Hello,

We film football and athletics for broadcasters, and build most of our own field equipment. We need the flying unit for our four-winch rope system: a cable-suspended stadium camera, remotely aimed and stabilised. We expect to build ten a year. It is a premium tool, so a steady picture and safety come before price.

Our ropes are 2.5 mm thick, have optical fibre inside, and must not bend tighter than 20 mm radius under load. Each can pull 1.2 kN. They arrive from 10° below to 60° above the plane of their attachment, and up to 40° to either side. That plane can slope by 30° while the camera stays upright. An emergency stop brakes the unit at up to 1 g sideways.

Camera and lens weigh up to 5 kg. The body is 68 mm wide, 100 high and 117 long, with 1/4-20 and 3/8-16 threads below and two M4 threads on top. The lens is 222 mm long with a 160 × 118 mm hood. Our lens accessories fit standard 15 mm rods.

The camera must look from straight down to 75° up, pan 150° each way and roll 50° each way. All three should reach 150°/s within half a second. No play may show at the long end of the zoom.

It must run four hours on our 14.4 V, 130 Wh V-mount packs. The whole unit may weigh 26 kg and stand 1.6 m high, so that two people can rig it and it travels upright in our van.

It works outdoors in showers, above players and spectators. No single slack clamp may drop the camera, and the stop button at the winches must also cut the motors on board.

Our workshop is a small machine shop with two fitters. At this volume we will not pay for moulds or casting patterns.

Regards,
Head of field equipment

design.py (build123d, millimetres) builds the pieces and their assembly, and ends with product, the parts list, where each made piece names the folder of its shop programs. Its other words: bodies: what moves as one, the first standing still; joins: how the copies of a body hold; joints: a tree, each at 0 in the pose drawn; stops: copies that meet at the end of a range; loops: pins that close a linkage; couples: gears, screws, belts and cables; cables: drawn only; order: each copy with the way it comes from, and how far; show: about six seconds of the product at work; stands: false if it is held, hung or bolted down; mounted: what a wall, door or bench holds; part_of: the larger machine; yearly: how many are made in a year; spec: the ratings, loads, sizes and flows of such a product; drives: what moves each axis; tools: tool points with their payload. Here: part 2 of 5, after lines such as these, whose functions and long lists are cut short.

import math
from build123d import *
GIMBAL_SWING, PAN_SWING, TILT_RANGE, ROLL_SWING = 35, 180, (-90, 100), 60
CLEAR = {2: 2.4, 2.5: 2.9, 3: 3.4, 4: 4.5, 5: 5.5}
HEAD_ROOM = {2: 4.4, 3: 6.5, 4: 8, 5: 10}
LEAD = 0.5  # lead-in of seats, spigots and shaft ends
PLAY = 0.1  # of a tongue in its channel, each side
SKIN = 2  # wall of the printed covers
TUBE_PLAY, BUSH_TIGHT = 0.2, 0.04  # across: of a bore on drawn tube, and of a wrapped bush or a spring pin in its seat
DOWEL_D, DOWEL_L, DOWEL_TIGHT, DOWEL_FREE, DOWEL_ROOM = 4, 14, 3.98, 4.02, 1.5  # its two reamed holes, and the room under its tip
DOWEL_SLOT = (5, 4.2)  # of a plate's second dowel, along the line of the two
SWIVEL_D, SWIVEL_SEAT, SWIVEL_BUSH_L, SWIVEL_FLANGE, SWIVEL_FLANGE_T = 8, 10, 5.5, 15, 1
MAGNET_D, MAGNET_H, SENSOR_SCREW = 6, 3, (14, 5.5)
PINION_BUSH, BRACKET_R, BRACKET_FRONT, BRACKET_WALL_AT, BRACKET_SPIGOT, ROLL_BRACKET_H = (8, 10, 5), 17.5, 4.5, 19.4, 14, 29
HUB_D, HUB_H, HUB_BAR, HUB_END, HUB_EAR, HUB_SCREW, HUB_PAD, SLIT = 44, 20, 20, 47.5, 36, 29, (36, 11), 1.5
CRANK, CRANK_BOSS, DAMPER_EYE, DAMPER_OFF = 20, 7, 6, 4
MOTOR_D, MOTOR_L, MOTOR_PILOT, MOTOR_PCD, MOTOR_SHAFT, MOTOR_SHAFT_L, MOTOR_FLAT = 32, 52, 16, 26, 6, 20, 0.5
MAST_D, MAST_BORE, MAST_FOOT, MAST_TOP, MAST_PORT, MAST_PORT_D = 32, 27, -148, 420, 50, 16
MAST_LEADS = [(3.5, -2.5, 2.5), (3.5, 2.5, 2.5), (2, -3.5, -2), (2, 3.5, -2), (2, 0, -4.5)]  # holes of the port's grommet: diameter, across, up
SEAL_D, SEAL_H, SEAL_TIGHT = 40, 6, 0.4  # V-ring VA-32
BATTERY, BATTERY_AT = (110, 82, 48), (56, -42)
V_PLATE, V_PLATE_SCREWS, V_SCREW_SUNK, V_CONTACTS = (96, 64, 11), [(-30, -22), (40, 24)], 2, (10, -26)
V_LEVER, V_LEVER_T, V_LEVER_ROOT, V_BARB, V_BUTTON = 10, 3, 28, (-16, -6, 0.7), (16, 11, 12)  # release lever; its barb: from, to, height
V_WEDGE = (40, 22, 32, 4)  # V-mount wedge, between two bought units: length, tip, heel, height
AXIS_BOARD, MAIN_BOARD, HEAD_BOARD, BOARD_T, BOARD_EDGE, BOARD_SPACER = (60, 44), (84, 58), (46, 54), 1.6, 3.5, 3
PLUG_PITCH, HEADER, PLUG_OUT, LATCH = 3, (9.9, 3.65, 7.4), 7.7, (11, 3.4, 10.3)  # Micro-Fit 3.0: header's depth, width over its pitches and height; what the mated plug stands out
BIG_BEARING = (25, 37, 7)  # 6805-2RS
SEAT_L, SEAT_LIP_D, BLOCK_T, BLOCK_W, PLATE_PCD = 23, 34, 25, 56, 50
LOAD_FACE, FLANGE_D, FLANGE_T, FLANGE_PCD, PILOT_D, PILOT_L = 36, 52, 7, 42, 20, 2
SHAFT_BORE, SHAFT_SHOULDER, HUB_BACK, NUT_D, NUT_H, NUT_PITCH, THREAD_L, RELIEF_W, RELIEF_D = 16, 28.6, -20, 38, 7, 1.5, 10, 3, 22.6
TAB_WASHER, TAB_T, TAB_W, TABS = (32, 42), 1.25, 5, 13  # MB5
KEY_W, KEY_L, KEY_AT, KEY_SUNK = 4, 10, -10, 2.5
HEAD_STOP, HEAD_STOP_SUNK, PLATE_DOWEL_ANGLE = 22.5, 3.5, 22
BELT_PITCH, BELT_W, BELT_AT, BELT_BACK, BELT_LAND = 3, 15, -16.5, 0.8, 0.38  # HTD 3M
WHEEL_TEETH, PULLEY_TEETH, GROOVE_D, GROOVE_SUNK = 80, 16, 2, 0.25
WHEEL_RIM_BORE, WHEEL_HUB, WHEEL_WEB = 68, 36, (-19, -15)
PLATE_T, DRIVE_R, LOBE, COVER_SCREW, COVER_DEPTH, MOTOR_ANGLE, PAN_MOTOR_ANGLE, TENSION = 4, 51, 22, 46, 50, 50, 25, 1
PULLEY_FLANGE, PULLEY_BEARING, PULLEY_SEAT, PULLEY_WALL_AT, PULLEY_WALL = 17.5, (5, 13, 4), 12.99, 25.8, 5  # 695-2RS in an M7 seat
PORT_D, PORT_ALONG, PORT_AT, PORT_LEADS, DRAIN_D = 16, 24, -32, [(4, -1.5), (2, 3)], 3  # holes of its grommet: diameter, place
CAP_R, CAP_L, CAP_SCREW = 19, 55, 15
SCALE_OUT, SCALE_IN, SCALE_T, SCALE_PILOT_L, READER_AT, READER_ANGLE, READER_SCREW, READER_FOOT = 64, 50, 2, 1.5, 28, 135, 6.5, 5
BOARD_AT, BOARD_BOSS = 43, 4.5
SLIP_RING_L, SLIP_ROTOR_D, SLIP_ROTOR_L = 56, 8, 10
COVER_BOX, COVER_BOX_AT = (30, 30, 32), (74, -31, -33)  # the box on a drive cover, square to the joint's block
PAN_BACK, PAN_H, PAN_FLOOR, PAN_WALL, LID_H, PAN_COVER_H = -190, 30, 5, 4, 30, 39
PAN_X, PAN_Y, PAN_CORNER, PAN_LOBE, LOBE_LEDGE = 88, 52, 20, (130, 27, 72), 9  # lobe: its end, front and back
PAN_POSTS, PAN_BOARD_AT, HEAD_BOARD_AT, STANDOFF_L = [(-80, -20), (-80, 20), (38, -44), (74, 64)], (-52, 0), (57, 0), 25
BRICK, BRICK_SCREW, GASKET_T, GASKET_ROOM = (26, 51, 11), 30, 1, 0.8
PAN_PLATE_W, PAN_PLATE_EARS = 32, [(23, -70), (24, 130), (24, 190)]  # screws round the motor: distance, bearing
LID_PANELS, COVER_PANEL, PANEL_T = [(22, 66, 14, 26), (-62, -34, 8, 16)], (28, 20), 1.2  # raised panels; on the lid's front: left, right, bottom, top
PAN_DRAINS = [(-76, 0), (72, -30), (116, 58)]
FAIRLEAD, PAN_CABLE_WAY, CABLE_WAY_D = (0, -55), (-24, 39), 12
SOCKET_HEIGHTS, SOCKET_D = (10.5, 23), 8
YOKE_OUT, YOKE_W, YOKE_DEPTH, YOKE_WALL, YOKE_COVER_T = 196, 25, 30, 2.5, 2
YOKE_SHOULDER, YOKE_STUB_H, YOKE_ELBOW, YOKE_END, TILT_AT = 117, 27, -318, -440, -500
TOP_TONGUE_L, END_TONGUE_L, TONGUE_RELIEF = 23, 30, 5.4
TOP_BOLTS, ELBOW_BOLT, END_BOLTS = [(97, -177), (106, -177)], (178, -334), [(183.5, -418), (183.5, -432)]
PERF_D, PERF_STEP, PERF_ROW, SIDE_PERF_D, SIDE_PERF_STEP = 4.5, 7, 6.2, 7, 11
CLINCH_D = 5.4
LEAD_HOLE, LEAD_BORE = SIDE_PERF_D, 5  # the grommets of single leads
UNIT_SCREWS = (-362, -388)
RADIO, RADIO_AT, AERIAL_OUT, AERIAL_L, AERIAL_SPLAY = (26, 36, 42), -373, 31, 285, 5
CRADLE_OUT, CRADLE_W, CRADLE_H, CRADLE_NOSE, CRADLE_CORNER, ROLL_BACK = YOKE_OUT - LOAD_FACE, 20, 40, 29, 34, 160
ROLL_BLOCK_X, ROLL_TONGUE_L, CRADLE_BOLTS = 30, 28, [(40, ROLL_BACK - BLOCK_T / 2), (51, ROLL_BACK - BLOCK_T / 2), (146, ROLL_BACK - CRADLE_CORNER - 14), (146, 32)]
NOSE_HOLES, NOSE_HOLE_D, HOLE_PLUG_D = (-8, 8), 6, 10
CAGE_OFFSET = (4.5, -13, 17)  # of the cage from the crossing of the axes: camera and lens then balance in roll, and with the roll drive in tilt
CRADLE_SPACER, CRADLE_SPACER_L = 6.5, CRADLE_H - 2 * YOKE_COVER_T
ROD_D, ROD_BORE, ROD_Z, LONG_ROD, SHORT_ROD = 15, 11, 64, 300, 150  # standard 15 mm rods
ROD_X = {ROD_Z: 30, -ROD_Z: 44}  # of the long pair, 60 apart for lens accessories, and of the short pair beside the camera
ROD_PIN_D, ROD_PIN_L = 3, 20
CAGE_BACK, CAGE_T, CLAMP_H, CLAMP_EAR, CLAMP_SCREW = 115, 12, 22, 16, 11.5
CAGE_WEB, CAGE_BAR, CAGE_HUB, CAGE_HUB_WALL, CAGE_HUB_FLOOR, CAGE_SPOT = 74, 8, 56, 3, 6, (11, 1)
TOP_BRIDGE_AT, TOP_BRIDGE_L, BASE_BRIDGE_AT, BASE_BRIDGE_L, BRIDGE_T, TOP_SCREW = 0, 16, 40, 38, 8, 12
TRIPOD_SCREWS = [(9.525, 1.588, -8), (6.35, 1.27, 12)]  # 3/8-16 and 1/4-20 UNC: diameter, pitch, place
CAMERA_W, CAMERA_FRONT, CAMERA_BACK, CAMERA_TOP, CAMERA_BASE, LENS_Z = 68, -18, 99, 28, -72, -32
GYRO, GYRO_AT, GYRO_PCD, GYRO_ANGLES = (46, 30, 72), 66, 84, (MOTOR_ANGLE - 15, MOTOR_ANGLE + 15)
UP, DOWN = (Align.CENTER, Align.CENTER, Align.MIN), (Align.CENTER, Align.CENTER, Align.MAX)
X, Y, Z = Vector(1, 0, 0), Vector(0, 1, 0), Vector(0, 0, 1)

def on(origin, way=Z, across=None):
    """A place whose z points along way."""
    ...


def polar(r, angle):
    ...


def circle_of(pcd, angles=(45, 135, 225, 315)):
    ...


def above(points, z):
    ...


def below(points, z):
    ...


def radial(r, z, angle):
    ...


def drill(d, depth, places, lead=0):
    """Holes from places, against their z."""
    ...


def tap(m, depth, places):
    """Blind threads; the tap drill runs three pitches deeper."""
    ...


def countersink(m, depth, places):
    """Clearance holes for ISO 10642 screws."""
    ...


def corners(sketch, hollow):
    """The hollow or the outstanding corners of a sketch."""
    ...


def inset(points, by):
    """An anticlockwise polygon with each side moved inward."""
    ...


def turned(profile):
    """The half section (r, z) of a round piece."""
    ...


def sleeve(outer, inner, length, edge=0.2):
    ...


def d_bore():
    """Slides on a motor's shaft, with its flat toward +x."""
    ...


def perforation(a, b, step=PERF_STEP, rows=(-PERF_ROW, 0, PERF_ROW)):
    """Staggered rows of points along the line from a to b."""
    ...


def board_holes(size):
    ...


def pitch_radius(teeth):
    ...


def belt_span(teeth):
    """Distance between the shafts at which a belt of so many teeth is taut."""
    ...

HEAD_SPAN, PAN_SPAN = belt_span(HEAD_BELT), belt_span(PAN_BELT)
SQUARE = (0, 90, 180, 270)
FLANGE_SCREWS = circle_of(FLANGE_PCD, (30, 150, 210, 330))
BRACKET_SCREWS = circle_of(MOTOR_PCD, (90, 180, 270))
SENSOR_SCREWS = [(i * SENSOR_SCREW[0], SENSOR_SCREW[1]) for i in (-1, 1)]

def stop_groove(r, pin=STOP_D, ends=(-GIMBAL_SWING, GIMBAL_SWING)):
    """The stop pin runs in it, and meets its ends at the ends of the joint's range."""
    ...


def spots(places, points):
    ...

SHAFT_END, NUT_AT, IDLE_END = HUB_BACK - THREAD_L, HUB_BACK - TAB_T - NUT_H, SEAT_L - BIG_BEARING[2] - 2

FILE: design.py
def toothed_rim(teeth):
    r = pitch_radius(teeth) - BELT_LAND
    with BuildSketch() as rim:
        Circle(r)
        with PolarLocations(r - GROOVE_SUNK, teeth):
            Circle(GROOVE_D / 2, mode=Mode.SUBTRACT)
    return rim.sketch


RIM = (BELT_AT - BELT_W / 2 - 0.5, BELT_AT + BELT_W / 2 + 0.5)
KEYWAY_TO = BIG_BEARING[0] / 2 - KEY_SUNK + KEY_W + 0.3


def wheel_section(rim_r):
    b, s, h, i = BIG_BEARING[0] / 2 + 0.01, SHAFT_SHOULDER / 2 + 2, WHEEL_HUB / 2, WHEEL_RIM_BORE / 2
    nose, pilot, step = SHAFT_SHOULDER / 2, SCALE_IN / 2 - 0.05, WHEEL_WEB[1] + SCALE_PILOT_L  # the pilot centres the encoder ring
    return [(b + LEAD, 0), (nose, 0), (nose, -0.5), (s, -0.5), (s, -5), (h, -5), (h, step), (pilot, step), (pilot, WHEEL_WEB[1]), (i, WHEEL_WEB[1]), (i, RIM[1]), (rim_r, RIM[1]), (rim_r, RIM[0]), (i, RIM[0]), (i, WHEEL_WEB[0]), (h, WHEEL_WEB[0]), (h, HUB_BACK), (b + LEAD, HUB_BACK), (b, HUB_BACK + LEAD), (b, -LEAD)]


def make_belt_wheel(toothed=True):
    rim = pitch_radius(WHEEL_TEETH) - BELT_LAND
    with BuildPart() as part:
        revolve(turned(wheel_section(rim)), Axis.Z)
        if toothed:
            drill(GROOVE_D, RIM[1] - RIM[0], above([polar(rim - GROOVE_SUNK, 360 * k / WHEEL_TEETH) for k in range(WHEEL_TEETH)], RIM[1]))
            Box(KEYWAY_TO, KEY_W, -HUB_BACK, align=(Align.MIN, Align.CENTER, Align.MAX), mode=Mode.SUBTRACT)
    return part.part


READER_PLACE = Rot(0, 0, READER_ANGLE) * on((READER_AT, 0, -PLATE_T), -Z, X)
READER_HOLES = spots([READER_PLACE], [(0, -READER_SCREW), (0, READER_SCREW)])
GYRO_SCREWS, PLATE_DOWELS = circle_of(GYRO_PCD, GYRO_ANGLES), circle_of(PLATE_PCD, (PLATE_DOWEL_ANGLE, PLATE_DOWEL_ANGLE + 180))
PAN_PLATE_SCREWS = spots([Pos(PAN_SPAN, 0)], [polar(*ear) for ear in PAN_PLATE_EARS])
COVER_SCREWS, CAP_SCREWS = circle_of(2 * COVER_SCREW, (90, 180, 270)), [(HEAD_SPAN + CAP_SCREW, s * CAP_SCREW) for s in (1, -1)]


def motor_screws(span):
    """Beside and beyond the pulley, where the belt leaves them free."""
    return [(span - x, y) for x, y in BRACKET_SCREWS]


def plate_openings(span):
    """Shaft hole, fixing holes, and the slots in which the motor slides to tension the belt."""
    with BuildSketch() as openings:
        Circle(SEAT_LIP_D / 2)
        with Locations(*circle_of(PLATE_PCD, SQUARE)):
            Circle(CLEAR[4] / 2)
        with Locations(PLATE_DOWELS[0]):
            Circle(DOWEL_FREE / 2)
        with Locations(PLATE_DOWELS[1]):
            SlotOverall(*DOWEL_SLOT, rotation=PLATE_DOWEL_ANGLE)
        with Locations(*READER_HOLES):
            Circle(1)
        with Locations((span, 0)):
            SlotCenterToCenter(2 * TENSION, MOTOR_PILOT + 0.2)
        with Locations(*motor_screws(span)):
            SlotCenterToCenter(2 * TENSION, CLEAR[3])
        with Locations((span, 0)):  # the far screw's slot opens into the pilot's
            Rectangle(MOTOR_PCD / 2, CLEAR[3], align=(Align.MIN, Align.CENTER))
    return openings.sketch


LOBE_CORNER = Vector(HEAD_SPAN + LOBE - 6, LOBE - 6)
FLANK_ANGLE = math.degrees(math.atan2(LOBE_CORNER.Y, LOBE_CORNER.X) + math.acos((DRIVE_R - 6) / LOBE_CORNER.length))


def drive_outline(wall=0):
    """Drum round the wheel, drawn out to a square end round the motor."""
    r, corner, end, flank = DRIVE_R - wall, 6 - wall, LOBE_CORNER, FLANK_ANGLE
    with BuildSketch() as outline:
        with BuildLine():
            ThreePointArc(polar(r, flank), (-r, 0), polar(r, -flank))
            for s in (1, -1):
                centre = Vector(end.X, s * end.Y)
                Line(polar(r, s * flank), centre + polar(corner, s * flank))
                ThreePointArc(centre + polar(corner, s * flank), centre + polar(corner, s * flank / 2), centre + (corner, 0))
            Line(end + (corner, 0), Vector(end.X + corner, -end.Y))
        make_face()
    return outline.sketch


def make_drive_plate():
    with BuildPart() as part:
        with BuildSketch():
            add(drive_outline())
            add(plate_openings(HEAD_SPAN), mode=Mode.SUBTRACT)
            with Locations(*COVER_SCREWS, *CAP_SCREWS, *GYRO_SCREWS):
                Circle(CLEAR[3] / 2, mode=Mode.SUBTRACT)
        extrude(amount=PLATE_T, dir=-Z)
    return part.part


def make_pan_plate():
    """Screwed to the housing's floor round the bearing and round the motor"""
    with BuildPart() as part:
        with BuildSketch() as plan:
            Polygon(*PAN_PLATE_SCREWS, align=None)
            offset(amount=4.5)
            Circle(READER_AT + 6)
            with Locations((PAN_SPAN / 2, 0)):
                Rectangle(PAN_SPAN, PAN_PLATE_W)
            with Locations((PAN_SPAN, 0)):
                Circle(BRACKET_R + TENSION)
            fillet(corners(plan, True), 2)
            add(plate_openings(PAN_SPAN), mode=Mode.SUBTRACT)
            with Locations(*PAN_PLATE_SCREWS):
                Circle(CLEAR[3] / 2, mode=Mode.SUBTRACT)
        extrude(amount=PLATE_T, dir=-Z)
    return part.part


PULLEY_BRACKET_H = PULLEY_WALL_AT + PULLEY_WALL


def make_pulley_bracket():
    """Bridges a motor's pulley and carries the shaft's end in a ball bearing; z runs from the motor's face, and x toward the joint"""
    room = PULLEY_FLANGE / 2 + 0.35
    spread = math.degrees(math.asin((pitch_radius(WHEEL_TEETH) - pitch_radius(PULLEY_TEETH)) / HEAD_SPAN))
    runs = [[Vector(polar(room, s * (90 + spread))) + Vector(polar(far, s * spread)) for far in (0, BRACKET_R)] for s in (-1, 1)]
    with BuildPart() as part:
        with BuildSketch(Plane.XY.offset(PLATE_T)) as plan:
            Circle(BRACKET_R)
            with Locations((BRACKET_FRONT, 0)):
                Rectangle(BRACKET_R, 2 * BRACKET_R, align=(Align.MIN, Align.CENTER), mode=Mode.SUBTRACT)
            Circle(PULLEY_BEARING[1] / 2 + 2.5)
            fillet(corners(plan, True), 3.2)
        extrude(amount=PULLEY_BRACKET_H - PLATE_T)
        with BuildSketch():
            Circle(room)
            Polygon(*runs[0], *runs[1][::-1], align=None)
        extrude(amount=PULLEY_WALL_AT, mode=Mode.SUBTRACT)
        drill(PULLEY_SEAT, PULLEY_BEARING[2], below([(0, 0)], PULLEY_WALL_AT), LEAD)
        drill(PULLEY_BEARING[1] - 2, PULLEY_WALL, [Pos(0, 0, PULLEY_BRACKET_H)])
        countersink(3, PULLEY_BRACKET_H, above(BRACKET_SCREWS, PULLEY_BRACKET_H))
    return part.part


DRIVE_BOARD_PLACE = Pos(BOARD_AT, 0, SKIN + BOARD_BOSS - COVER_DEPTH)
DRIVE_BOARD_HOLES = spots([DRIVE_BOARD_PLACE], board_holes(AXIS_BOARD))
COVER_PORTS = [Rot(0, 0, s * FLANK_ANGLE) * on((DRIVE_R, -s * PORT_ALONG, PORT_AT), X, Z) for s in (1, -1)]


def make_drive_cover():
    with BuildPart() as part:
        for wall, mode in ((0, Mode.ADD), (SKIN, Mode.SUBTRACT)):
            with BuildPart(mode=mode) as shell:
                with BuildSketch(Plane.XY.offset(-PLATE_T)):
                    add(drive_outline(wall))
                extrude(amount=COVER_DEPTH - PLATE_T - wall, dir=-Z)
                chamfer(shell.edges().group_by(Axis.Z)[0], 4 - wall / 2)
                with Locations(Rot(0, 0, 90 - MOTOR_ANGLE) * Pos(*COVER_BOX_AT)):
                    Box(*[side - 2 * wall for side in COVER_BOX])
        with Locations(*above(COVER_SCREWS, -PLATE_T)):
            Cylinder(4.2, COVER_DEPTH - PLATE_T - 4, align=DOWN)
        with Locations(*above(DRIVE_BOARD_HOLES, 1 - COVER_DEPTH)):
            Cylinder(2.8, SKIN + BOARD_BOSS - 1, align=UP)
        drill(2.3, 11, above(COVER_SCREWS, -PLATE_T))
        drill(1.7, 5.5, above(DRIVE_BOARD_HOLES, DRIVE_BOARD_PLACE.position.Z))
        drill(PORT_D, SKIN, COVER_PORTS)
        drill(DRAIN_D, 2 * SKIN, [radial(DRIVE_R, -PLATE_T, s * (180 - MOTOR_ANGLE)) for s in (1, -1)])  # the lowest place on the tilt drive, and on the roll drive
    return part.part


def make_motor_cap():
    """Round toward the joint, so that the cradle passes; square at its outer side."""
    with BuildPart() as part:
        with BuildSketch() as plan:
            Circle(CAP_R)
            Rectangle(CAP_R + 1, 2 * CAP_R, align=(Align.MIN, Align.CENTER))
            fillet(plan.vertices().group_by(Axis.X)[-1], 4)
        extrude(amount=CAP_L)
        chamfer(part.edges().group_by(Axis.Z)[-1], 2)
        with BuildSketch():
            SlotCenterToCenter(2 * TENSION - 0.6, MOTOR_D + 1)
        extrude(amount=CAP_L - SKIN, mode=Mode.SUBTRACT)
        drill(2.3, 11, below([(x - HEAD_SPAN, y) for x, y in CAP_SCREWS], 0))
        drill(7, 6, [on((CAP_R + 1, 0, MOTOR_L - 6), X)])  # the motor's leads, sealed in with silicone
    return part.part


def bearing_seat():
    drill(BIG_BEARING[1], SEAT_L, below([(0, 0)], 0), LEAD)
    drill(SEAT_LIP_D, BLOCK_T, below([(0, 0)], 0))


def drive_seat(motor_angle, travel=None):
    """Threads and dowel holes for a motor's plate; in the other face, the groove for the shaft's stop dowel."""
    tap(4, 9, below(spots([Rot(0, 0, motor_angle)], circle_of(PLATE_PCD, SQUARE)), 0))
    drill(DOWEL_TIGHT, DOWEL_L - PLATE_T + DOWEL_ROOM, below(spots([Rot(0, 0, motor_angle)], PLATE_DOWELS), 0))
    if travel:
        groove = stop_groove(HEAD_STOP, DOWEL_D, [90 + end for end in travel])
        extrude(Pos(0, 0, BLOCK_T) * groove, HEAD_STOP_SUNK, dir=-Z, mode=Mode.SUBTRACT)


def reliefs(x, y, top, depth=BLOCK_T):
    """Grooves at the roots of two tongues, which let the channels come up to the shoulders."""
    drill(TONGUE_RELIEF, depth, [Pos(i * (x + TONGUE_RELIEF / 2), j * y, top) for i in (1, -1) for j in (1, -1)])


def yoke_tip():
    """Bearing housing at a yoke tip; y runs up the arm, whose channel takes the tongue."""
    shoulder = YOKE_END - TILT_AT
    with BuildPart() as part:
        with BuildSketch() as side:
            Rectangle(BLOCK_W, BLOCK_W)
            chamfer(side.vertices(), 7)
            Rectangle(YOKE_DEPTH - 2 * YOKE_COVER_T, shoulder, align=(Align.CENTER, Align.MIN))
            fillet(corners(side, True), 5.2)
        extrude(amount=BLOCK_T)
        with Locations((0, shoulder, BLOCK_T / 2)):
            Box(YOKE_DEPTH - 2 * YOKE_COVER_T, END_TONGUE_L, YOKE_W - 2 * (YOKE_WALL + PLAY), align=(Align.CENTER, Align.MIN, Align.CENTER))
        bearing_seat()
        drill(CLEAR[4], YOKE_DEPTH, [on((YOKE_DEPTH / 2, z - TILT_AT, YOKE_OUT - x), X) for x, z in END_BOLTS])
    return part.part


def make_tilt_block():
    with BuildPart() as part:
        add(yoke_tip())
        drive_seat(90 + MOTOR_ANGLE, TILT_RANGE)
    return part.part


def make_idle_block():
    """Of steel, so that this tip weighs as much as the one with the tilt drive."""
    with BuildPart() as part:
        add(yoke_tip())
        tap(4, 9, below(circle_of(PLATE_PCD), 0))
    return part.part


def make_roll_block():
    """Bearing housing in the middle of the cradle, with a tongue to each side."""
    with BuildPart() as part:
        with BuildSketch() as side:
            Rectangle(2 * ROLL_BLOCK_X, BLOCK_W)
            chamfer(side.vertices(), 7)
        extrude(amount=BLOCK_T)
        with Locations((0, 0, BLOCK_T / 2)):
            Box(2 * (ROLL_BLOCK_X + ROLL_TONGUE_L), CRADLE_H - 2 * YOKE_COVER_T, CRADLE_W - 2 * (YOKE_WALL + PLAY))
        reliefs(ROLL_BLOCK_X, CRADLE_H / 2 - YOKE_COVER_T, BLOCK_T)
        bearing_seat()
        drive_seat(90 - MOTOR_ANGLE, (-ROLL_SWING, ROLL_SWING))
        drill(CLEAR[4], CRADLE_H, [on((s * x, CRADLE_H / 2, ROLL_BACK - y), Y) for x, y in CRADLE_BOLTS[:2] for s in (1, -1)])
    return part.part


def make_bearing_cap():
    """Closes the idle side, where the bearing floats."""
    with BuildPart() as part:
        with BuildSketch() as side:
            Rectangle(BLOCK_W, BLOCK_W)
            chamfer(side.vertices(), 7)
            with Locations(*circle_of(PLATE_PCD)):
                Circle(CLEAR[4] / 2, mode=Mode.SUBTRACT)
        extrude(amount=PLATE_T, dir=-Z)
    return part.part


# ======================================================================== pan housing: z = 0 is its underside
def pan_outline(wall=0, lobe=True, ledge=0):
    """The lobe behind the right arm takes the motor; below the arm's bolts it reaches further forward, round the belt."""
    x, y, c, (end, front, back) = PAN_X, PAN_Y, PAN_CORNER, PAN_LOBE
    front -= ledge
    right = [(x, front), (end - 8, front), (end, front + 8), (end, back - 10), (end - 10, back), (x - 34, back), (x - 34 - back + y, y)] if lobe else [(x, y - c), (x - c, y)]
    with BuildSketch() as outline:
        Polygon(*inset([(-x, c - y), (c - x, -y), (x - c, -y), (x, c - y), *right, (c - x, y), (-x, y - c)], wall), align=None)
        if lobe:
            fillet(corners(outline, True), (2.7 if ledge else 4.2) + wall)
    return outline.sketch


PAN_MOTOR = polar(PAN_SPAN, PAN_MOTOR_ANGLE)
PAN_EAR_HOLES = spots([Rot(0, 0, PAN_MOTOR_ANGLE)], PAN_PLATE_SCREWS)
PAN_BOARD_PLACE, HEAD_BOARD_PLACE = Pos(*PAN_BOARD_AT, PAN_FLOOR + STANDOFF_L) * Rot(0, 0, 90), Pos(*HEAD_BOARD_AT, PAN_FLOOR + BOARD_SPACER)  # the pan board's plugs stand above the rim
PAN_BOARD_HOLES, HEAD_BOARD_HOLES = spots([PAN_BOARD_PLACE], board_holes(AXIS_BOARD)), spots([HEAD_BOARD_PLACE], board_holes(HEAD_BOARD))
BRICK_HOLES = spots([Pos(*PAN_BOARD_AT)], [(0, BRICK_SCREW), (0, -BRICK_SCREW)])
SOCKET_FACE = on((PAN_X - PAN_CORNER / 2, PAN_CORNER / 2 - PAN_Y, 0), (1, -1, 0), Z)
SOCKET_PLACES = [SOCKET_FACE * Pos(z, 0) for z in SOCKET_HEIGHTS]
TONGUE_TOP, TONGUE_H = PAN_H - YOKE_WALL - PLAY, YOKE_STUB_H - 2 * (YOKE_WALL + PLAY)


def make_pan_housing():
    with BuildPart() as part:
        extrude(pan_outline(), PAN_H, dir=Z)
        extrude(pan_outline(ledge=LOBE_LEDGE), PAN_FLOOR, dir=Z)
        with Locations((0, 0, TONGUE_TOP)):
            Box(2 * (PAN_X + TOP_TONGUE_L), YOKE_DEPTH - 2 * YOKE_COVER_T, TONGUE_H, align=DOWN)
        reliefs(PAN_X, YOKE_DEPTH / 2 - YOKE_COVER_T, TONGUE_TOP, TONGUE_H)
        with BuildSketch(Plane.XY.offset(PAN_FLOOR)) as room:
            add(pan_outline(PAN_WALL))
            with Locations(*PAN_POSTS):
                Circle(5, mode=Mode.SUBTRACT)
            with Locations(Pos(*PAN_EAR_HOLES[0]) * Rot(0, 0, 45)):  # the corner is filled for a thread
                Rectangle(30, 7, mode=Mode.SUBTRACT)
            fillet(corners(room, False), 3.2)
        extrude(amount=PAN_H, mode=Mode.SUBTRACT)
        Cylinder(BLOCK_W / 2 + 2, BLOCK_T, align=UP)
        for s in (1, -1):  # cable ways into the arms
            with Locations((s * (PAN_X + 8), 0, PAN_H)):
                Box(32, 9, 10, align=DOWN, mode=Mode.SUBTRACT)
        for z in (9, 20):  # flutes along the front
            with BuildSketch(Plane((-8, -PAN_Y, z), X, -Y)):
                SlotOverall(112, 7)
            extrude(amount=-1.5, mode=Mode.SUBTRACT)
        bearing_seat()
        drill(MOTOR_D + 4, PAN_FLOOR, above([PAN_MOTOR], PAN_FLOOR))
        drill(CABLE_WAY_D, PAN_FLOOR, above([PAN_CABLE_WAY], PAN_FLOOR))
        drive_seat(PAN_MOTOR_ANGLE)
        tap(3, 7, above(PAN_POSTS, PAN_H) + below(PAN_POSTS + PAN_EAR_HOLES[:1], 0))
        drill(2.5, PAN_FLOOR, above(PAN_BOARD_HOLES + HEAD_BOARD_HOLES, PAN_FLOOR))
        drill(3, PAN_FLOOR, above(BRICK_HOLES + PAN_EAR_HOLES[1:], PAN_FLOOR))
        drill(CLEAR[4], YOKE_DEPTH, [on((s * x, -YOKE_DEPTH / 2, z - PAN_BACK), -Y) for x, z in TOP_BOLTS for s in (1, -1)])
        drill(SOCKET_D, PAN_WALL + 1, SOCKET_PLACES)
    return part.part


def pan_shell(height, lobe_height, ledge=0):
    """An open box on z = 0 with the housing's outline, and posts for its screws."""
    with BuildPart() as part:
        for wall, mode in ((0, Mode.ADD), (SKIN, Mode.SUBTRACT)):
            for lobe, top in ((True, lobe_height), (False, height))[: 1 + (height > lobe_height)]:
                with BuildPart(mode=mode) as shell:
                    extrude(pan_outline(wall + 1, lobe, ledge), top - wall, dir=Z)
                    chamfer(shell.edges().group_by(Axis.Z)[-1], 3 - wall / 2)
        for x, y in PAN_POSTS:
            with Locations((x, y, 0)):
                Cylinder(5, (lobe_height if y > PAN_Y else height) - 3, align=UP)
        drill(CLEAR[3], height, above(PAN_POSTS, height))
        drill(HEAD_ROOM[3], height - 2.5, above(PAN_POSTS, height))
    return part.part


def gasket_outline():
    with BuildSketch() as outline:
        add(pan_outline(0.3))
        add(pan_outline(PAN_WALL), mode=Mode.SUBTRACT)
    return outline.sketch


def make_lid_gasket():
    with BuildPart() as part:
        extrude(gasket_outline(), GASKET_T, dir=Z)
    return part.part


SEAL_AT = LID_H + 2


def make_pan_lid():
    """Its posts stand on the housing, and its rim squeezes the gasket."""
    with BuildPart() as part:
        add(pan_shell(LID_H, LID_H - 5))
        extrude(gasket_outline(), GASKET_ROOM, dir=Z, mode=Mode.SUBTRACT)
        with BuildSketch(Plane.XZ.offset(PAN_Y - 1)):
            for left, right, bottom, top in LID_PANELS:
                with Locations((left, bottom)):
                    RectangleRounded(right - left, top - bottom, 1.5, align=Align.MIN)
        extrude(amount=PANEL_T)
        with Locations((0, 0, SEAL_AT)):
            Cylinder(SEAL_D / 2 + 2, SEAL_AT - LID_H + SKIN, align=DOWN)  # the V-ring's lip runs on it
        with Locations((*FAIRLEAD, LID_H - 13)):  # funnel that holds the fibre lead, which is laid in through its slit
            Cone(5.5, 17, 30, align=UP)
            Cone(3, 15, 30, align=UP, mode=Mode.SUBTRACT)
            Box(20, 2.6, 30, align=(Align.MIN, Align.MAX, Align.MIN), mode=Mode.SUBTRACT)
        drill(MAST_D + 1, 6, [Pos(0, 0, SEAL_AT)])
    return part.part


def make_pan_cover():
    floor = SKIN - PAN_COVER_H
    with BuildPart() as part:
        add(mirror(pan_shell(PAN_COVER_H, PAN_COVER_H, LOBE_LEDGE), Plane.XY, mode=Mode.PRIVATE))
        with Locations((0, 0, -PAN_COVER_H)):
            Cone(39, 42, 1.5, align=DOWN)
            Cylinder(6.5, PAN_COVER_H + SHAFT_END + 6, align=UP)  # fork that turns the slip ring's rotor
        for width, z in ((3.8, floor), (5.2, LOAD_FACE + PILOT_L - SLIP_RING_L - SLIP_ROTOR_L - 0.1)):
            with Locations((0, 0, z)):
                Box(width, 14, PAN_COVER_H, align=UP, mode=Mode.SUBTRACT)
        with BuildSketch(Plane(SOCKET_FACE * Pos(-PAN_COVER_H / 2 + 2, 0, -1))):
            RectangleRounded(*COVER_PANEL, 1.5)
        extrude(amount=PANEL_T)
        drill(DRAIN_D, SKIN, above(PAN_DRAINS, floor))
    return part.part


# ======================================================================== yoke: drawn as the right arm, with y up and z toward the front
def yoke_outline(wall=0):
    top, slope = PAN_BACK + PAN_H, math.atan2(YOKE_OUT - YOKE_SHOULDER, PAN_BACK + PAN_H - YOKE_ELBOW)
    edge = lambda deep, y: YOKE_SHOULDER + (top - y) * math.tan(slope) - deep / math.cos(slope)
    bend = lambda deep: (YOKE_OUT - deep, YOKE_ELBOW - deep * math.tan(slope / 2))
    high, low, inner = top - wall, top - YOKE_STUB_H + wall, YOKE_W - wall
    return [(PAN_X, high), (PAN_X, low), (edge(inner, low), low), bend(inner), (YOKE_OUT - inner, YOKE_END), (YOKE_OUT - wall, YOKE_END), bend(wall), (edge(wall, high), high)]


YOKE_BOLTS = TOP_BOLTS + [ELBOW_BOLT] + END_BOLTS
YOKE_FROM = Vector(YOKE_SHOULDER, PAN_BACK + PAN_H)
YOKE_ALONG = (Vector(YOKE_OUT, YOKE_ELBOW) - YOKE_FROM).normalized()
YOKE_NORMAL = Z.cross(YOKE_ALONG)


def yoke_point(along, deep):
    p = YOKE_FROM + YOKE_ALONG * along - YOKE_NORMAL * deep
    return p.X, p.Y


YOKE_PERFORATION = perforation(yoke_point(26, YOKE_W / 2), yoke_point(167, YOKE_W / 2)) + perforation((YOKE_OUT - YOKE_W / 2, ELBOW_BOLT[1] - 10), (YOKE_OUT - YOKE_W / 2, YOKE_END + END_TONGUE_L + 2))


ARM_EXIT = (YOKE_OUT - YOKE_W / 2, ELBOW_BOLT[1] - 10 - 8.5 * PERF_STEP)  # the lowest place of the middle row


def yoke_face(holes, bolt_hole):
    with BuildSketch() as face:
        Polygon(*yoke_outline(), align=None)
        fillet(corners(face, True), 5.5)
        with Locations(*holes):
            Circle(PERF_D / 2, mode=Mode.SUBTRACT)
        with Locations(*YOKE_BOLTS):
            Circle(bolt_hole / 2, mode=Mode.SUBTRACT)
    return face.sketch


def make_yoke_arm():
    """A channel from z = 0 (open, closed by its cover) to the perforated front."""
    depth, middle = YOKE_DEPTH - YOKE_COVER_T, YOKE_DEPTH / 2 - YOKE_COVER_T
    with BuildPart() as part:
        extrude(yoke_face(YOKE_PERFORATION, CLEAR[4]), depth, dir=Z)
        with BuildSketch() as room:
            Polygon(*yoke_outline(YOKE_WALL), align=None)
            with Locations(ELBOW_BOLT):
                Circle(4.8, mode=Mode.SUBTRACT)
            fillet([v for v in corners(room, False) if v.X > PAN_X + 1 and v.Y > YOKE_END + 1], 4.2)
        extrude(amount=depth - YOKE_COVER_T, dir=Z, mode=Mode.SUBTRACT)
        drill(SIDE_PERF_D, YOKE_W, [on((*yoke_point(along, 0), middle + row), YOKE_NORMAL) for along, row in perforation((40, 0), (165, 0), SIDE_PERF_STEP, (-5.5, 5.5))])
        drill(CLEAR[3], YOKE_W, [on((YOKE_OUT, y, middle), X) for y in UNIT_SCREWS])
        drill(SIDE_PERF_D, YOKE_WALL, [on((YOKE_OUT - YOKE_W, y, middle), -X) for y in (*UNIT_SCREWS, sum(UNIT_SCREWS) / 2, UNIT_SCREWS[1] - 13, UNIT_SCREWS[0] + 13)])
    return part.part


def make_yoke_cover():
    with BuildPart() as part:
        extrude(yoke_face([p for p in YOKE_PERFORATION if math.dist(p, ARM_EXIT) > LEAD_HOLE + 1], CLINCH_D), YOKE_COVER_T, dir=-Z)
        drill(LEAD_HOLE, YOKE_COVER_T, above([ARM_EXIT], 0))
    return part.part


def make_radio_hood():
    """Rain hood over the radio and the elbow, in the radio's coordinates: x out from the arm, z up."""
    w, d, h = RADIO
    crown = h / 2 + SKIN
    with BuildPart() as part:
        with BuildSketch(Plane.XZ):
            Polygon((0, -h / 2), (SKIN, -h / 2), (SKIN, h / 2 + 0.3), (w + 8, h / 2 + 0.3), (w + 8, crown + 3), (w - 8, crown + 26), (0, crown + 31), align=None)
        extrude(amount=d / 2 + SKIN, both=True)
        with BuildSketch(Plane.XZ):
            Polygon((SKIN, h / 2), (w + 5, h / 2), (w + 5, crown + 2), (w - 9, crown + 23), (SKIN, crown + 27), align=None)
        extrude(amount=d / 2, both=True, mode=Mode.SUBTRACT)
        drill(CLEAR[3], SKIN, [on((0, 0, z - RADIO_AT), -X) for z in UNIT_SCREWS])
        drill(7, 8, [on((10, -d / 2 - SKIN, crown + 17), -Y)])
    return part.part


# ======================================================================== cradle: drawn as its right half, open below
def cradle_outline(skin=0):
    back, cut = ROLL_BACK - (BLOCK_T - CRADLE_W) / 2, math.tan(math.radians(22.5))
    wall = lambda deep: [(CRADLE_OUT - deep, back - CRADLE_CORNER - deep * cut), (CRADLE_OUT - CRADLE_CORNER - deep * cut, back - deep), (ROLL_BLOCK_X, back - deep)]
    nose = skin - CRADLE_NOSE
    return [(CRADLE_OUT - skin, nose), *wall(skin), *wall(CRADLE_W - skin)[::-1], (CRADLE_OUT - CRADLE_W + skin, nose)]


def cradle_face():
    with BuildSketch() as face:
        Polygon(*cradle_outline(), align=None)
        fillet(corners(face, True), 8.5)
        with Locations(*CRADLE_BOLTS):
            Circle(CLEAR[4] / 2, mode=Mode.SUBTRACT)
    return face.sketch


CRADLE_PORT = (70, ROLL_BACK - (BLOCK_T - CRADLE_W) / 2)
CRADLE_HATCH = on(sum(map(Vector, cradle_outline()[5:7]), Vector()) / 2, (-1, -1, 0))  # in the inner chamfer: the lead is helped round the bend through it


def make_cradle_arm():
    top, inner = CRADLE_H / 2, CRADLE_OUT - CRADLE_W
    with BuildPart() as part:
        with BuildSketch(Plane.XY.offset(top)):
            add(cradle_face())
        extrude(amount=CRADLE_H - YOKE_COVER_T, dir=-Z)
        with BuildSketch(Plane.XY.offset(top - YOKE_COVER_T)) as room:
            Polygon(*cradle_outline(YOKE_WALL), align=None)
            with Locations((CRADLE_OUT, 0)):
                Rectangle(8, 2 * ROLL_BACK, mode=Mode.SUBTRACT)  # thicker wall under the flange screws
            fillet([v for v in corners(room, False) if v.Y < -1 or (v.Y > 100 and v.X > ROLL_BLOCK_X + 1)], 4.2)
        extrude(amount=CRADLE_H, dir=-Z, mode=Mode.SUBTRACT)
        drill(PILOT_D + 0.05, 4, [on((CRADLE_OUT, 0, 0), X)], LEAD)
        drill(CLEAR[4], 4, [on((CRADLE_OUT, y, z), X) for y, z in FLANGE_SCREWS])
        drill(HEAD_ROOM[4], YOKE_WALL, [on((inner, y, z), -X) for y, z in FLANGE_SCREWS])
        drill(SIDE_PERF_D - 1, CRADLE_W, [on((CRADLE_OUT, y, z), X) for y, z in perforation((44, 0), (CRADLE_BOLTS[2][1] - 8, 0), SIDE_PERF_STEP, (-10, 0, 10))])
        drill(LEAD_HOLE, YOKE_WALL, [on((*CRADLE_PORT, 0), Y)])  # cable way
        drill(HOLE_PLUG_D, 2 * YOKE_WALL, [CRADLE_HATCH])
        drill(NOSE_HOLE_D, 2 * YOKE_WALL, [on((CRADLE_OUT - CRADLE_W / 2 - 1, -CRADLE_NOSE, z), -Y) for z in NOSE_HOLES])
    return part.part


def make_cradle_spacer():
    """Stands in the channel round each bolt that meets no tongue"""
    return sleeve(CRADLE_SPACER, CLEAR[4], CRADLE_SPACER_L, 0)


def make_cradle_cover():
    with BuildPart() as part:
        extrude(cradle_face(), YOKE_COVER_T, dir=Z)
    return part.part


# ======================================================================== camera cage: drawn seen from the front, z toward the lens
def rod_clamps(rows, length):
    """Bores, slits and pinch screws for the rods at these heights; each screw comes from outside."""
    for y in rows:
        for s in (1, -1):
            drill(ROD_D, length, [Pos(s * ROD_X[y], y, length)], LEAD)
            with Locations((s * (ROD_X[y] + CLAMP_EAR / 2 + 1), y, length / 2)):
                Box(CLAMP_EAR + 2, SLIT, length, mode=Mode.SUBTRACT)
            screw = [clamp_screw(s, y, length)]
            drill(4, CLAMP_H, screw)
            drill(CLEAR[4], CLAMP_H / 2, screw)


def clamp_screw(side, y, length):
    way = math.copysign(1, y)
    return on((side * (ROD_X[y] + CLAMP_SCREW), y + way * CLAMP_H / 2, length / 2), Y * way)


CAGE_BOSS, CAGE_AXIS = ROLL_BACK - LOAD_FACE - CAGE_BACK - CAGE_OFFSET[1], Pos(-CAGE_OFFSET[0], -CAGE_OFFSET[2])
CAGE_PORT = CAGE_AXIS * radial(CAGE_HUB / 2 - CAGE_SPOT[1], -LEAD_HOLE, 180)  # spot face for the grommet of the camera's lead
ROD_ENDS = [Pos(s * ROD_X[y], y) for y in (ROD_Z, -ROD_Z) for s in (1, -1)]


def rod_pin(along, reach):
    """Across a rod, so far from its rear end."""
    return on((0, reach, along), Y)

def make_cage_plate():
    """z = 0 is its back; the hollow hub reaches back to the roll shaft, and the camera's sockets stand in the window above it."""
    high, window = ROD_Z + CLAMP_H / 2, CAGE_WEB - 2 * CAGE_BAR
    sill, deep = CAGE_HUB / 2 + 0.5 - CAGE_OFFSET[2], CAGE_T + CAGE_BOSS
    with BuildPart() as part:
        with BuildSketch() as side:
            for y, x in ROD_X.items():
                with Locations((0, y)):
                    Rectangle(2 * (x + CLAMP_EAR), CLAMP_H)
            Rectangle(CAGE_WEB, 2 * high)
            with Locations((0, sill)):
                Rectangle(window, high - CLAMP_H - sill, align=(Align.CENTER, Align.MIN), mode=Mode.SUBTRACT)
            with Locations((0, sill - CAGE_HUB - 1)):
                Rectangle(window, high, align=(Align.CENTER, Align.MAX), mode=Mode.SUBTRACT)
            fillet(corners(side, True), 4.2)
        extrude(amount=CAGE_T)
        with Locations(CAGE_AXIS):
            Cylinder(CAGE_HUB / 2, CAGE_BOSS, align=DOWN)
        drill(CAGE_HUB - 2 * CAGE_HUB_WALL, deep - CAGE_HUB_FLOOR, [CAGE_AXIS * Pos(0, 0, CAGE_T)])
        drill(PILOT_D + 0.05, deep, [CAGE_AXIS * on((0, 0, -CAGE_BOSS), -Z)], LEAD)
        drill(CLEAR[4], deep, above(spots([CAGE_AXIS], FLANGE_SCREWS), CAGE_T))
        drill(*CAGE_SPOT, [CAGE_PORT * Pos(0, 0, CAGE_SPOT[1])])
        drill(LEAD_HOLE, 2 * CAGE_HUB_WALL, [CAGE_PORT])
        rod_clamps((ROD_Z, -ROD_Z), CAGE_T)
        drill(ROD_PIN_D, CLAMP_H, [p * rod_pin(CAGE_T / 2, CLAMP_H / 2) for p in ROD_ENDS])
    return part.part


def make_top_bridge():
    wide, leg, high = ROD_X[ROD_Z] + CLAMP_EAR, ROD_X[ROD_Z] - CLAMP_H / 2, ROD_Z + CLAMP_H / 2
    foot = CAMERA_W / 2 - 6
    half = [(foot, CAMERA_TOP), (foot, high - CLAMP_H), (wide, high - CLAMP_H), (wide, high), (leg, high), (leg + 1.5, CAMERA_TOP + BRIDGE_T)]  # the legs are thinner at the foot, clear of the screws' heads
    with BuildPart() as part:
        with BuildSketch() as side:
            Polygon(*half, *[(-x, y) for x, y in half[::-1]], align=None)
            fillet(corners(side, True), 4.2)
        extrude(amount=TOP_BRIDGE_L)
        drill(CLEAR[4], BRIDGE_T, [on((s * TOP_SCREW, CAMERA_TOP + BRIDGE_T, TOP_BRIDGE_L / 2), Y) for s in (1, -1)])
        rod_clamps((ROD_Z,), TOP_BRIDGE_L)
    return part.part


def make_base_bridge():
    wide, cheek, low = ROD_X[-ROD_Z] + CLAMP_EAR, CAMERA_W / 2 + 0.3, -ROD_Z - CLAMP_H / 2
    half = [(cheek + 2, CAMERA_BASE - BRIDGE_T), (cheek + 7, low), (wide, low), (wide, low + CLAMP_H), (cheek, low + CLAMP_H), (cheek, CAMERA_BASE)]
    with BuildPart() as part:
        with BuildSketch() as side:
            Polygon(*half, *[(-x, y) for x, y in half[::-1]], align=None)
            fillet(corners(side, True), 4.2)
        extrude(amount=BASE_BRIDGE_L)
        for d, pitch, y in TRIPOD_SCREWS:
            drill(round(d + 0.6), BRIDGE_T, [on((0, CAMERA_BASE - BRIDGE_T, BASE_BRIDGE_L / 2 - y), -Y)])
        rod_clamps((-ROD_Z,), BASE_BRIDGE_L)
    return part.part


def camera_rod(length, pins):
    with BuildPart() as part:
        add(sleeve(ROD_D, ROD_BORE, length, 0))
        drill(ROD_PIN_D, ROD_D, [rod_pin(along, ROD_D / 2) for along in pins])
    return part.part


def make_long_rod():
    return camera_rod(LONG_ROD, [CAGE_T / 2])


def make_short_rod():
    """Pinned in the cage plate; a second pin at its front end keeps the base bridge on, should the clamps slacken."""
    return camera_rod(SHORT_ROD, [CAGE_T / 2, SHORT_ROD - CAGE_T / 2])


# ======================================================================== standard parts
def socket(across, depth, z):
    with BuildSketch(Plane.XY.offset(z), mode=Mode.PRIVATE) as hexagon:
        RegularPolygon(across / 2, 6, major_radius=False)
    extrude(hexagon.sketch, depth, dir=-Z, mode=Mode.SUBTRACT)


def cap_screw(m, length):  # ISO 4762, and its inch kin
    head, key = {2: (3.8, 1.5), 2.5: (4.5, 2), 3: (5.5, 2.5), 4: (7, 3), 5: (8.5, 4), 6.35: (9.5, 4.76), 9.525: (14.3, 7.94)}[m]
    with BuildPart() as part:
        Cylinder(head / 2, m, align=UP)
        Cylinder(m / 2, length, align=DOWN)
        socket(key, 0.55 * m, m)
    return part.part


def button_screw(m, length):  # ISO 7380
    head, high, key = 1.9 * m, 0.55 * m, {3: 2, 4: 2.5, 5: 3}[m]
    with BuildPart() as part:
        revolve(turned([(0, -length), (m / 2, -length), (m / 2, 0), (head / 2, 0), (head / 2, 0.15 * high), (0.4 * head, 0.6 * high), (0.65 * key, high), (0, high)]), Axis.Z)
        socket(key, 0.6 * high, high)
    return part.part


def countersunk_screw(m, length):  # ISO 10642
    with BuildPart() as part:
        revolve(turned([(0, -length), (m / 2, -length), (m / 2, -0.62 * m), (1.12 * m, 0), (0, 0)]), Axis.Z)
        socket(0.6 * m, 0.45 * m, 0)
    return part.part


def tapping_screw(d, length):
    with BuildPart() as part:
        revolve(turned([(0, -length), (0.1 * d, -length), (d / 2, 0.8 * d - length), (d / 2, 0), (0.95 * d, 0), (0.95 * d, 0.48 * d), (0.62 * d, 0.83 * d), (0, 0.83 * d)]), Axis.Z)
        with Locations(*[Pos(0, 0, 0.83 * d) * Rot(0, 0, a) for a in (0, 90)]):
            Box(d, 0.22 * d, 0.45 * d, align=DOWN, mode=Mode.SUBTRACT)
    return part.part


def set_screw(m, length):  # ISO 4026
    with BuildPart() as part:
        Cylinder(m / 2, length, align=DOWN)
        chamfer(part.edges().group_by(Axis.Z)[0], 0.12 * m)
        socket(m / 2, 0.39 * length, 0)
    return part.part


def shoulder_screw(d, length):  # ISO 7379; the shoulder ends on z = 0
    m, thread, head, high, key = {4: (3, 7, 7, 3, 2), 6: (5, 9.5, 10, 4.5, 3), 8: (6, 11, 13, 5.5, 4)}[d]
    with BuildPart() as part:
        Cylinder(m / 2, thread, align=DOWN)
        Cylinder(d / 2 - 0.01, length, align=UP)
        with Locations((0, 0, length)):
            Cylinder(head / 2, high, align=UP)
        socket(key, high / 2, length + high)
    return part.part


def nyloc_nut(m):  # ISO 10511
    across, flats, high = {4: (7, 3.2, 5), 5: (8, 4.7, 6.2), 6: (10, 5.2, 7)}[m]
    with BuildPart() as part:
        with BuildSketch():
            RegularPolygon(across / 2, 6, major_radius=False)
        extrude(amount=flats)
        Cylinder(0.47 * across, high, align=UP)
        Hole(m / 2)
    return part.part


def make_clinch_nut():
    with BuildPart() as part:
        Cylinder(7.9 / 2, 2, align=UP)
        Cylinder(CLINCH_D / 2, 0.9, align=DOWN)
        Hole(2)
    return part.part


def make_standoff():
    with BuildPart() as part:
        with BuildSketch():
            RegularPolygon(2.5, 6, major_radius=False)
        extrude(amount=STANDOFF_L)
        Cylinder(2.5 / 2, 6, align=DOWN)
        drill(2.5, 8, [Pos(0, 0, STANDOFF_L)])
    return part.part


def make_swivel_bush():
    """Its flange lies on z = 0 and takes the thrust."""
    b, o, f, under = SWIVEL_D / 2, (SWIVEL_SEAT + BUSH_TIGHT) / 2, SWIVEL_FLANGE / 2, SWIVEL_FLANGE_T - SWIVEL_BUSH_L
    with BuildPart() as part:
        revolve(turned([(b, under), (o, under), (o, 0), (f, 0), (f, SWIVEL_FLANGE_T), (b, SWIVEL_FLANGE_T)]), Axis.Z)
    return part.part


def make_spring_pin():  # ISO 8752
    with BuildPart() as part:
        add(sleeve(ROD_PIN_D + BUSH_TIGHT, ROD_PIN_D - 1.2, ROD_PIN_L))
        Box(ROD_PIN_D, 0.3, ROD_PIN_L, align=(Align.MIN, Align.CENTER, Align.MIN), mode=Mode.SUBTRACT)
    return part.part


def inner_ring(size):
    bore, outer, width = size
    return sleeve(bore + 0.32 * (outer - bore), bore, width, 0)


def outer_ring(size):
    bore, outer, width = size
    seal = outer - 0.32 * (outer - bore)
    with BuildPart() as part:
        add(sleeve(outer, bore + 0.35 * (outer - bore), width, 0))
        drill(seal, 0.3, [Pos(0, 0, width), on((0, 0, 0), -Z)])
    return part.part


def make_pod_insert():
    with BuildPart() as part:
        Cylinder(2.5, 5, align=DOWN)
        Hole(2)
    return part.part


def grommet(hole, bore, wall, barb=1.5):
    """Its wall lies below z = 0."""
    h, b, lip = hole / 2, bore / 2, hole / 2 + 1.5
    with BuildPart() as part:
        revolve(turned([(b, -wall - 1.2), (h + barb, -wall - 1.2), (h + barb, -wall), (h, -wall), (h, 0), (lip, 0), (lip, 1.2), (b, 1.2)]), Axis.Z)
    return part.part


def make_port_grommet():
    with BuildPart() as part:
        add(grommet(PORT_D, 0, SKIN))
        for d, x in PORT_LEADS:
            drill(d, 3 * SKIN, [Pos(x, 0, SKIN)])
    return part.part


def make_mast_grommet():
    """As it lies in the mast's curved wall; it closes round each lead."""
    port = [radial(MAST_D, 0, 90)]
    with BuildPart() as part:
        for outer, inner, across in ((MAST_D + 2.4, MAST_D, MAST_PORT_D + 3), (MAST_D, MAST_BORE, MAST_PORT_D), (MAST_BORE, MAST_BORE - 2.4, MAST_PORT_D + 3)):
            with BuildPart():
                Cylinder(outer / 2, MAST_D)
                Cylinder(inner / 2, MAST_D, mode=Mode.SUBTRACT)
                with Locations(*port):
                    Cylinder(across / 2, MAST_D, align=DOWN, mode=Mode.INTERSECT)
        for d, x, z in MAST_LEADS:
            drill(d, MAST_D, [on((x, MAST_D, z), Y)])
    return part.part


def make_mast_seal():
    """Stretched onto the mast; its lip presses on the lid at z = 0."""
    b, r = MAST_D / 2 - SEAL_TIGHT, SEAL_D / 2
    with BuildPart() as part:
        revolve(turned([(b, SEAL_H), (b, 1.4), (r - 0.3, -SEAL_TIGHT), (r, 0.6), (b + 1.4, 2), (r, 2.4), (r - 1, SEAL_H)]), Axis.Z)
    return part.part


def dowel_pin(d, length):  # ISO 8734
    with BuildPart() as part:
        Cylinder(d / 2, length, align=DOWN)
        chamfer(part.edges().filter_by(GeomType.CIRCLE), LEAD)
    return part.part


def make_magnet():
    with BuildPart() as part:
        Cylinder(MAGNET_D / 2, MAGNET_H, align=UP)
        chamfer(part.edges().filter_by(GeomType.CIRCLE), 0.3)
    return part.part


def make_key():  # DIN 6885 A
    with BuildPart() as part:
        with BuildSketch():
            SlotOverall(KEY_L, KEY_W)
        extrude(amount=KEY_W)
    return part.part


def make_lock_nut():  # KM5
    with BuildPart() as part:
        add(sleeve(NUT_D, BIG_BEARING[0], NUT_H, 0))
        chamfer(part.edges().filter_by(lambda e: e.geom_type == GeomType.CIRCLE and e.radius > NUT_D / 2 - 1), 1)
        with PolarLocations(NUT_D / 2, 4):
            Box(4, 5, NUT_H, align=UP, mode=Mode.SUBTRACT)
    return part.part


def make_tab_washer():
    """Lies on the nut at z = 0. Its inner tab stands in the shaft's slot, and one outer tab is bent into a slot of the nut."""
    ring, tips = (d / 2 for d in TAB_WASHER)
    with BuildPart() as part:
        with BuildSketch():
            Circle(ring)
            with Locations(*[Rot(0, 0, 360 * k / TABS) for k in range(1, TABS)]):
                Rectangle(tips, TAB_W - 0.5, align=(Align.MIN, Align.CENTER))
            Rectangle(NUT_D / 2 - 0.6, TAB_W - 0.5, align=(Align.MIN, Align.CENTER))
            Circle(BIG_BEARING[0] / 2 + 0.05, mode=Mode.SUBTRACT)
            with Locations((BIG_BEARING[0] / 2, 0)):
                Rectangle(4, TAB_W)
        extrude(amount=TAB_T)
        with Locations((NUT_D / 2 - 0.6, 0)):
            Box(TAB_T, TAB_W - 0.5, 3, align=(Align.MAX, Align.CENTER, Align.MAX))
    return part.part


def make_main_switch():
    with BuildPart() as part:
        Box(21, 15, 2, align=UP)
        Box(19, 12.7, 11, align=DOWN)
        with Locations((-3.5, 0, -11), (3.5, 0, -11)):
            Box(0.8, 4.8, 6.1, align=DOWN)
        with BuildSketch(Plane.XZ):
            Polygon((-8.3, 2), (8.3, 2), (8.3, 5.1), (0, 3.1), (-8.3, 3.1), align=None)
        extrude(amount=5, both=True)
    return part.part


def plugged_socket(ways):
    """Micro-Fit header with its plug latched in; the mouth is at the origin and faces x."""
    deep, over, high = HEADER
    wide = PLUG_PITCH * ways / 2
    with BuildPart() as part:
        Box(deep, wide + over, high, align=(Align.MAX, Align.CENTER, Align.MIN))
        with Locations((0, 0, high / 2)):
            Box(PLUG_OUT, wide + 0.85, high - 0.5, align=(Align.MIN, Align.CENTER, Align.CENTER))
        with Locations((1, 0, high / 2)):
            Box(*LATCH[:2], LATCH[2] - high / 2, align=UP)
    return part.part


# ======================================================================== bought units
def make_motor_case():
    """Gearhead face on z = 0, body above it; the shaft stands out below."""
    r = MOTOR_D / 2
    with BuildPart() as part:
        revolve(turned([(0, MOTOR_L), (r - 2, MOTOR_L), (r - 1, MOTOR_L - 1), (r - 1, 32), (r, 32), (r, 0), (MOTOR_PILOT / 2 - 0.02, 0), (MOTOR_PILOT / 2 - 0.02, -2), (0, -2)]), Axis.Z)
        drill(MOTOR_SHAFT + 0.1, 14, below([(0, 0)], -2))
        drill(3, 7, below(circle_of(MOTOR_PCD), 0))
    return part.part


def motor_shaft(length, journal=0):
    """With its flat; those of the head run on in a journal for the outer bearing."""
    with BuildPart() as part:
        with Locations((0, 0, -length)):
            Cylinder(MOTOR_SHAFT / 2, length + 11.9, align=UP)
        with Locations((MOTOR_SHAFT / 2, 0, -3)):
            Box(2 * MOTOR_FLAT, MOTOR_SHAFT, length, align=DOWN, mode=Mode.SUBTRACT)
        if journal:
            Cylinder(PULLEY_BEARING[0] / 2 - 0.005, length + journal, align=DOWN)
    return part.part


PULLEY_SCREW_AT = -6


def make_motor_pulley():
    with BuildPart() as part:
        with BuildSketch(Plane.XY.offset(RIM[0])):
            add(toothed_rim(PULLEY_TEETH))
        extrude(amount=RIM[1] - RIM[0])
        with Locations((0, 0, RIM[0] - 0.4), (0, 0, RIM[1] + 0.4)):
            Cylinder(PULLEY_FLANGE / 2, 0.8)
        with Locations((0, 0, RIM[1])):
            Cylinder(6, 5.5, align=UP)
        extrude(d_bore(), 30, dir=-Z, mode=Mode.SUBTRACT)
        drill(3, 5, [radial(6, PULLEY_SCREW_AT, 0)])
    return part.part


def belt_mesh(span, wheel_angle):
    """How far the belt's teeth are shifted along it, and the pulley's angle, when the wheel stands at this angle."""
    big, small = pitch_radius(WHEEL_TEETH), pitch_radius(PULLEY_TEETH)
    a = math.asin((big - small) / span)
    shift = -big * math.radians((wheel_angle - 90 + math.degrees(a)) % (360 / WHEEL_TEETH))
    pulley = math.degrees(math.pi / 2 - a - (shift - span * math.cos(a)) / small)
    return shift, (pulley + 180 / PULLEY_TEETH) % (360 / PULLEY_TEETH) - 180 / PULLEY_TEETH


def timing_belt(teeth, wheel_angle):
    span, big, small = belt_span(teeth), pitch_radius(WHEEL_TEETH), pitch_radius(PULLEY_TEETH)
    a = math.asin((big - small) / span)
    run, wrap, shift = span * math.cos(a), small * (math.pi - 2 * a), belt_mesh(span, wheel_angle)[0]

    def point(s, h):  # s along the loop from where it leaves the wheel, h outside the pitch line
        s %= teeth * BELT_PITCH
        if s < run:
            return (big + h) * math.sin(a) + s * math.cos(a), (big + h) * math.cos(a) - s * math.sin(a)
        if s < run + wrap:
            x, y = polar(small + h, math.degrees(math.pi / 2 - a - (s - run) / small))
            return span + x, y
        if s < 2 * run + wrap:
            s -= run + wrap
            return span + (small + h) * math.sin(a) - s * math.cos(a), -(small + h) * math.cos(a) - s * math.sin(a)
        return polar(big + h, math.degrees(a - math.pi / 2 - (s - 2 * run - wrap) / big))

    tooth = [(-0.9, 0), (-0.45, 1.05), (0.45, 1.05), (0.9, 0)]
    back = [point(s, BELT_BACK) for s in (0, run, run + wrap / 2, run + wrap, 2 * run + wrap)]
    with BuildPart() as part:
        with BuildSketch(Plane.XY.offset(BELT_AT - BELT_W / 2)):
            with BuildLine():
                Line(*back[:2])
                ThreePointArc(*back[1:4])
                Line(*back[3:])
                ThreePointArc(back[4], (-big - BELT_BACK, 0), back[0])
            make_face()
            Polygon(*[point(shift + k * BELT_PITCH + u, -BELT_LAND - h) for k in range(teeth) for u, h in tooth][::-1], align=None, mode=Mode.SUBTRACT)
        extrude(amount=BELT_W, dir=Z)
    return part.part


def make_encoder_reader():
    high = WHEEL_WEB[1] + SCALE_T + 0.4
    with BuildPart() as part:
        with BuildSketch():
            RectangleRounded(8, 19, 2.5)
        extrude(amount=-high - PLATE_T)
        holes = above([(0, -READER_SCREW), (0, READER_SCREW)], -high - PLATE_T)
        drill(CLEAR[2], 10, holes)
        drill(HEAD_ROOM[2], -high - PLATE_T - READER_FOOT, holes)
    return part.part


def make_gimbal_encoder():
    with BuildPart() as part:
        with BuildSketch():
            RectangleRounded(*[2 * v + 6 for v in SENSOR_SCREW], 3)
        extrude(amount=2)
        Box(18, 16, 7, align=UP)
        drill(CLEAR[2.5], 2, above(SENSOR_SCREWS, 2))
    return part.part


def make_slip_ring_case():
    with BuildPart() as part:
        Cylinder(SHAFT_BORE / 2 - 0.1, SLIP_RING_L, align=DOWN)
        Cylinder(PILOT_D / 2 - 0.1, 1.5, align=UP)
        drill(SLIP_ROTOR_D + 0.1, 10, below([(0, 0)], -SLIP_RING_L))
    return part.part


def make_slip_ring_rotor():
    with BuildPart() as part:
        with Locations((0, 0, 9.9 - SLIP_RING_L)):
            Cylinder(SLIP_ROTOR_D / 2, SLIP_ROTOR_L + 9.9, align=DOWN)
        with Locations((-4.5, 0, -SLIP_RING_L - 3), (4.5, 0, -SLIP_RING_L - 3)):
            Box(4, SLIP_ROTOR_D, SLIP_ROTOR_L, align=DOWN, mode=Mode.SUBTRACT)
    return part.part


def make_damper_body():
    """Upper eye at the origin, with a stand-off toward the upright; the cylinder runs along x."""
    with BuildPart() as part:
        with Locations((0, 0, 0.1)):
            Cylinder(4, DAMPER_EYE + DAMPER_OFF - 0.2, align=UP)
        with Locations(on((0, 0, DAMPER_EYE / 2), X)):
            Cylinder(2.5, 8, align=UP)
        for start, length, r in ((6, 6, 5.5), (12, 28, 5), (40, 4, 4)):
            with Locations(on((start, 0, DAMPER_EYE / 2), X)):
                Cylinder(r, length, align=UP)
        drill(3.06, 37, [on((44, 0, DAMPER_EYE / 2), X)])
        drill(4.04, 12, [Pos(0, 0, 11)])
    return part.part


def damper_rod(between_eyes):
    with BuildPart() as part:
        with Locations((0, 0, 0.1)):
            Cylinder(4, DAMPER_EYE - 0.2, align=UP)
        with Locations(on((0, 0, DAMPER_EYE / 2), -X)):
            Cylinder(2.5, 9, align=UP)
            Cylinder(1.5, between_eyes - 22, align=UP)
        drill(4.04, 12, [Pos(0, 0, 11)])
    return part.part


def v_wedge(grow):
    """The V-mount's wedge, hanging from z = 0."""
    length, tip, heel, high = V_WEDGE
    with BuildPart() as part:
        for wider, top, deep in ((grow, 0, high + grow), (grow + 2, grow - high / 2, high / 2 + 2 * grow)):
            with BuildSketch(Plane.XY.offset(top)):
                half = [(-length / 2 - grow, tip / 2 + wider), (length / 2, heel / 2 + wider)]
                Polygon(*half[::-1], *[(x, -y) for x, y in half], align=None)
            extrude(amount=deep, dir=-Z)
    return part.part


def make_v_plate():
    """A sprung lever crosses it behind the wedge's heel; a thumb on the button beside the pack's outer side sinks the barb."""
    length, tip, heel, high = V_WEDGE
    floor, catch, button = V_PLATE[2] - high - 0.1, length / 2 + 0.1, -BATTERY[1] / 2 - 1
    with BuildPart() as part:
        with BuildSketch():
            RectangleRounded(*V_PLATE[:2], 5)
        extrude(amount=V_PLATE[2])
        with Locations((0, 0, V_PLATE[2])):
            add(v_wedge(0.1), mode=Mode.SUBTRACT)
        with Locations((length / 2, 0, floor)):  # the way in
            Box(V_PLATE[0], heel + 4.4, V_PLATE[2], align=(Align.MIN, Align.CENTER, Align.MIN), mode=Mode.SUBTRACT)
        with Locations((catch + V_LEVER / 2, V_LEVER_ROOT, 0)):
            Box(V_LEVER + 2, V_PLATE[1], V_PLATE[2], align=(Align.CENTER, Align.MAX, Align.MIN), mode=Mode.SUBTRACT)
        with Locations((catch + V_LEVER / 2, button, floor - V_LEVER_T)):
            Box(V_LEVER, V_LEVER_ROOT - button, V_LEVER_T, align=(Align.CENTER, Align.MIN, Align.MIN))
            Box(*V_BUTTON, align=(Align.CENTER, Align.MAX, Align.MIN))
        with BuildSketch(Plane.XZ.offset(-V_BARB[1])):
            Polygon((catch, floor), (catch + 4, floor), (catch, floor + V_BARB[2]), align=None)
        extrude(amount=V_BARB[1] - V_BARB[0])
        with Locations(*above(V_PLATE_SCREWS, V_PLATE[2] - V_SCREW_SUNK)):
            Cone(2, 4.48, 2.48, align=DOWN, mode=Mode.SUBTRACT)
            Cylinder(4.48, V_SCREW_SUNK, align=UP, mode=Mode.SUBTRACT)
        drill(7, V_PLATE[2], above([V_CONTACTS], V_PLATE[2]))  # for the two sprung contacts and their leads
        drill(CLEAR[4], V_PLATE[2], above(V_PLATE_SCREWS, V_PLATE[2]))
    return part.part


def make_battery():
    with BuildPart() as part:
        with BuildSketch():
            RectangleRounded(*BATTERY[:2], 12)
        extrude(amount=BATTERY[2])
        chamfer(part.edges().group_by(Axis.Z)[-1], 3)
        add(v_wedge(0))
    return part.part
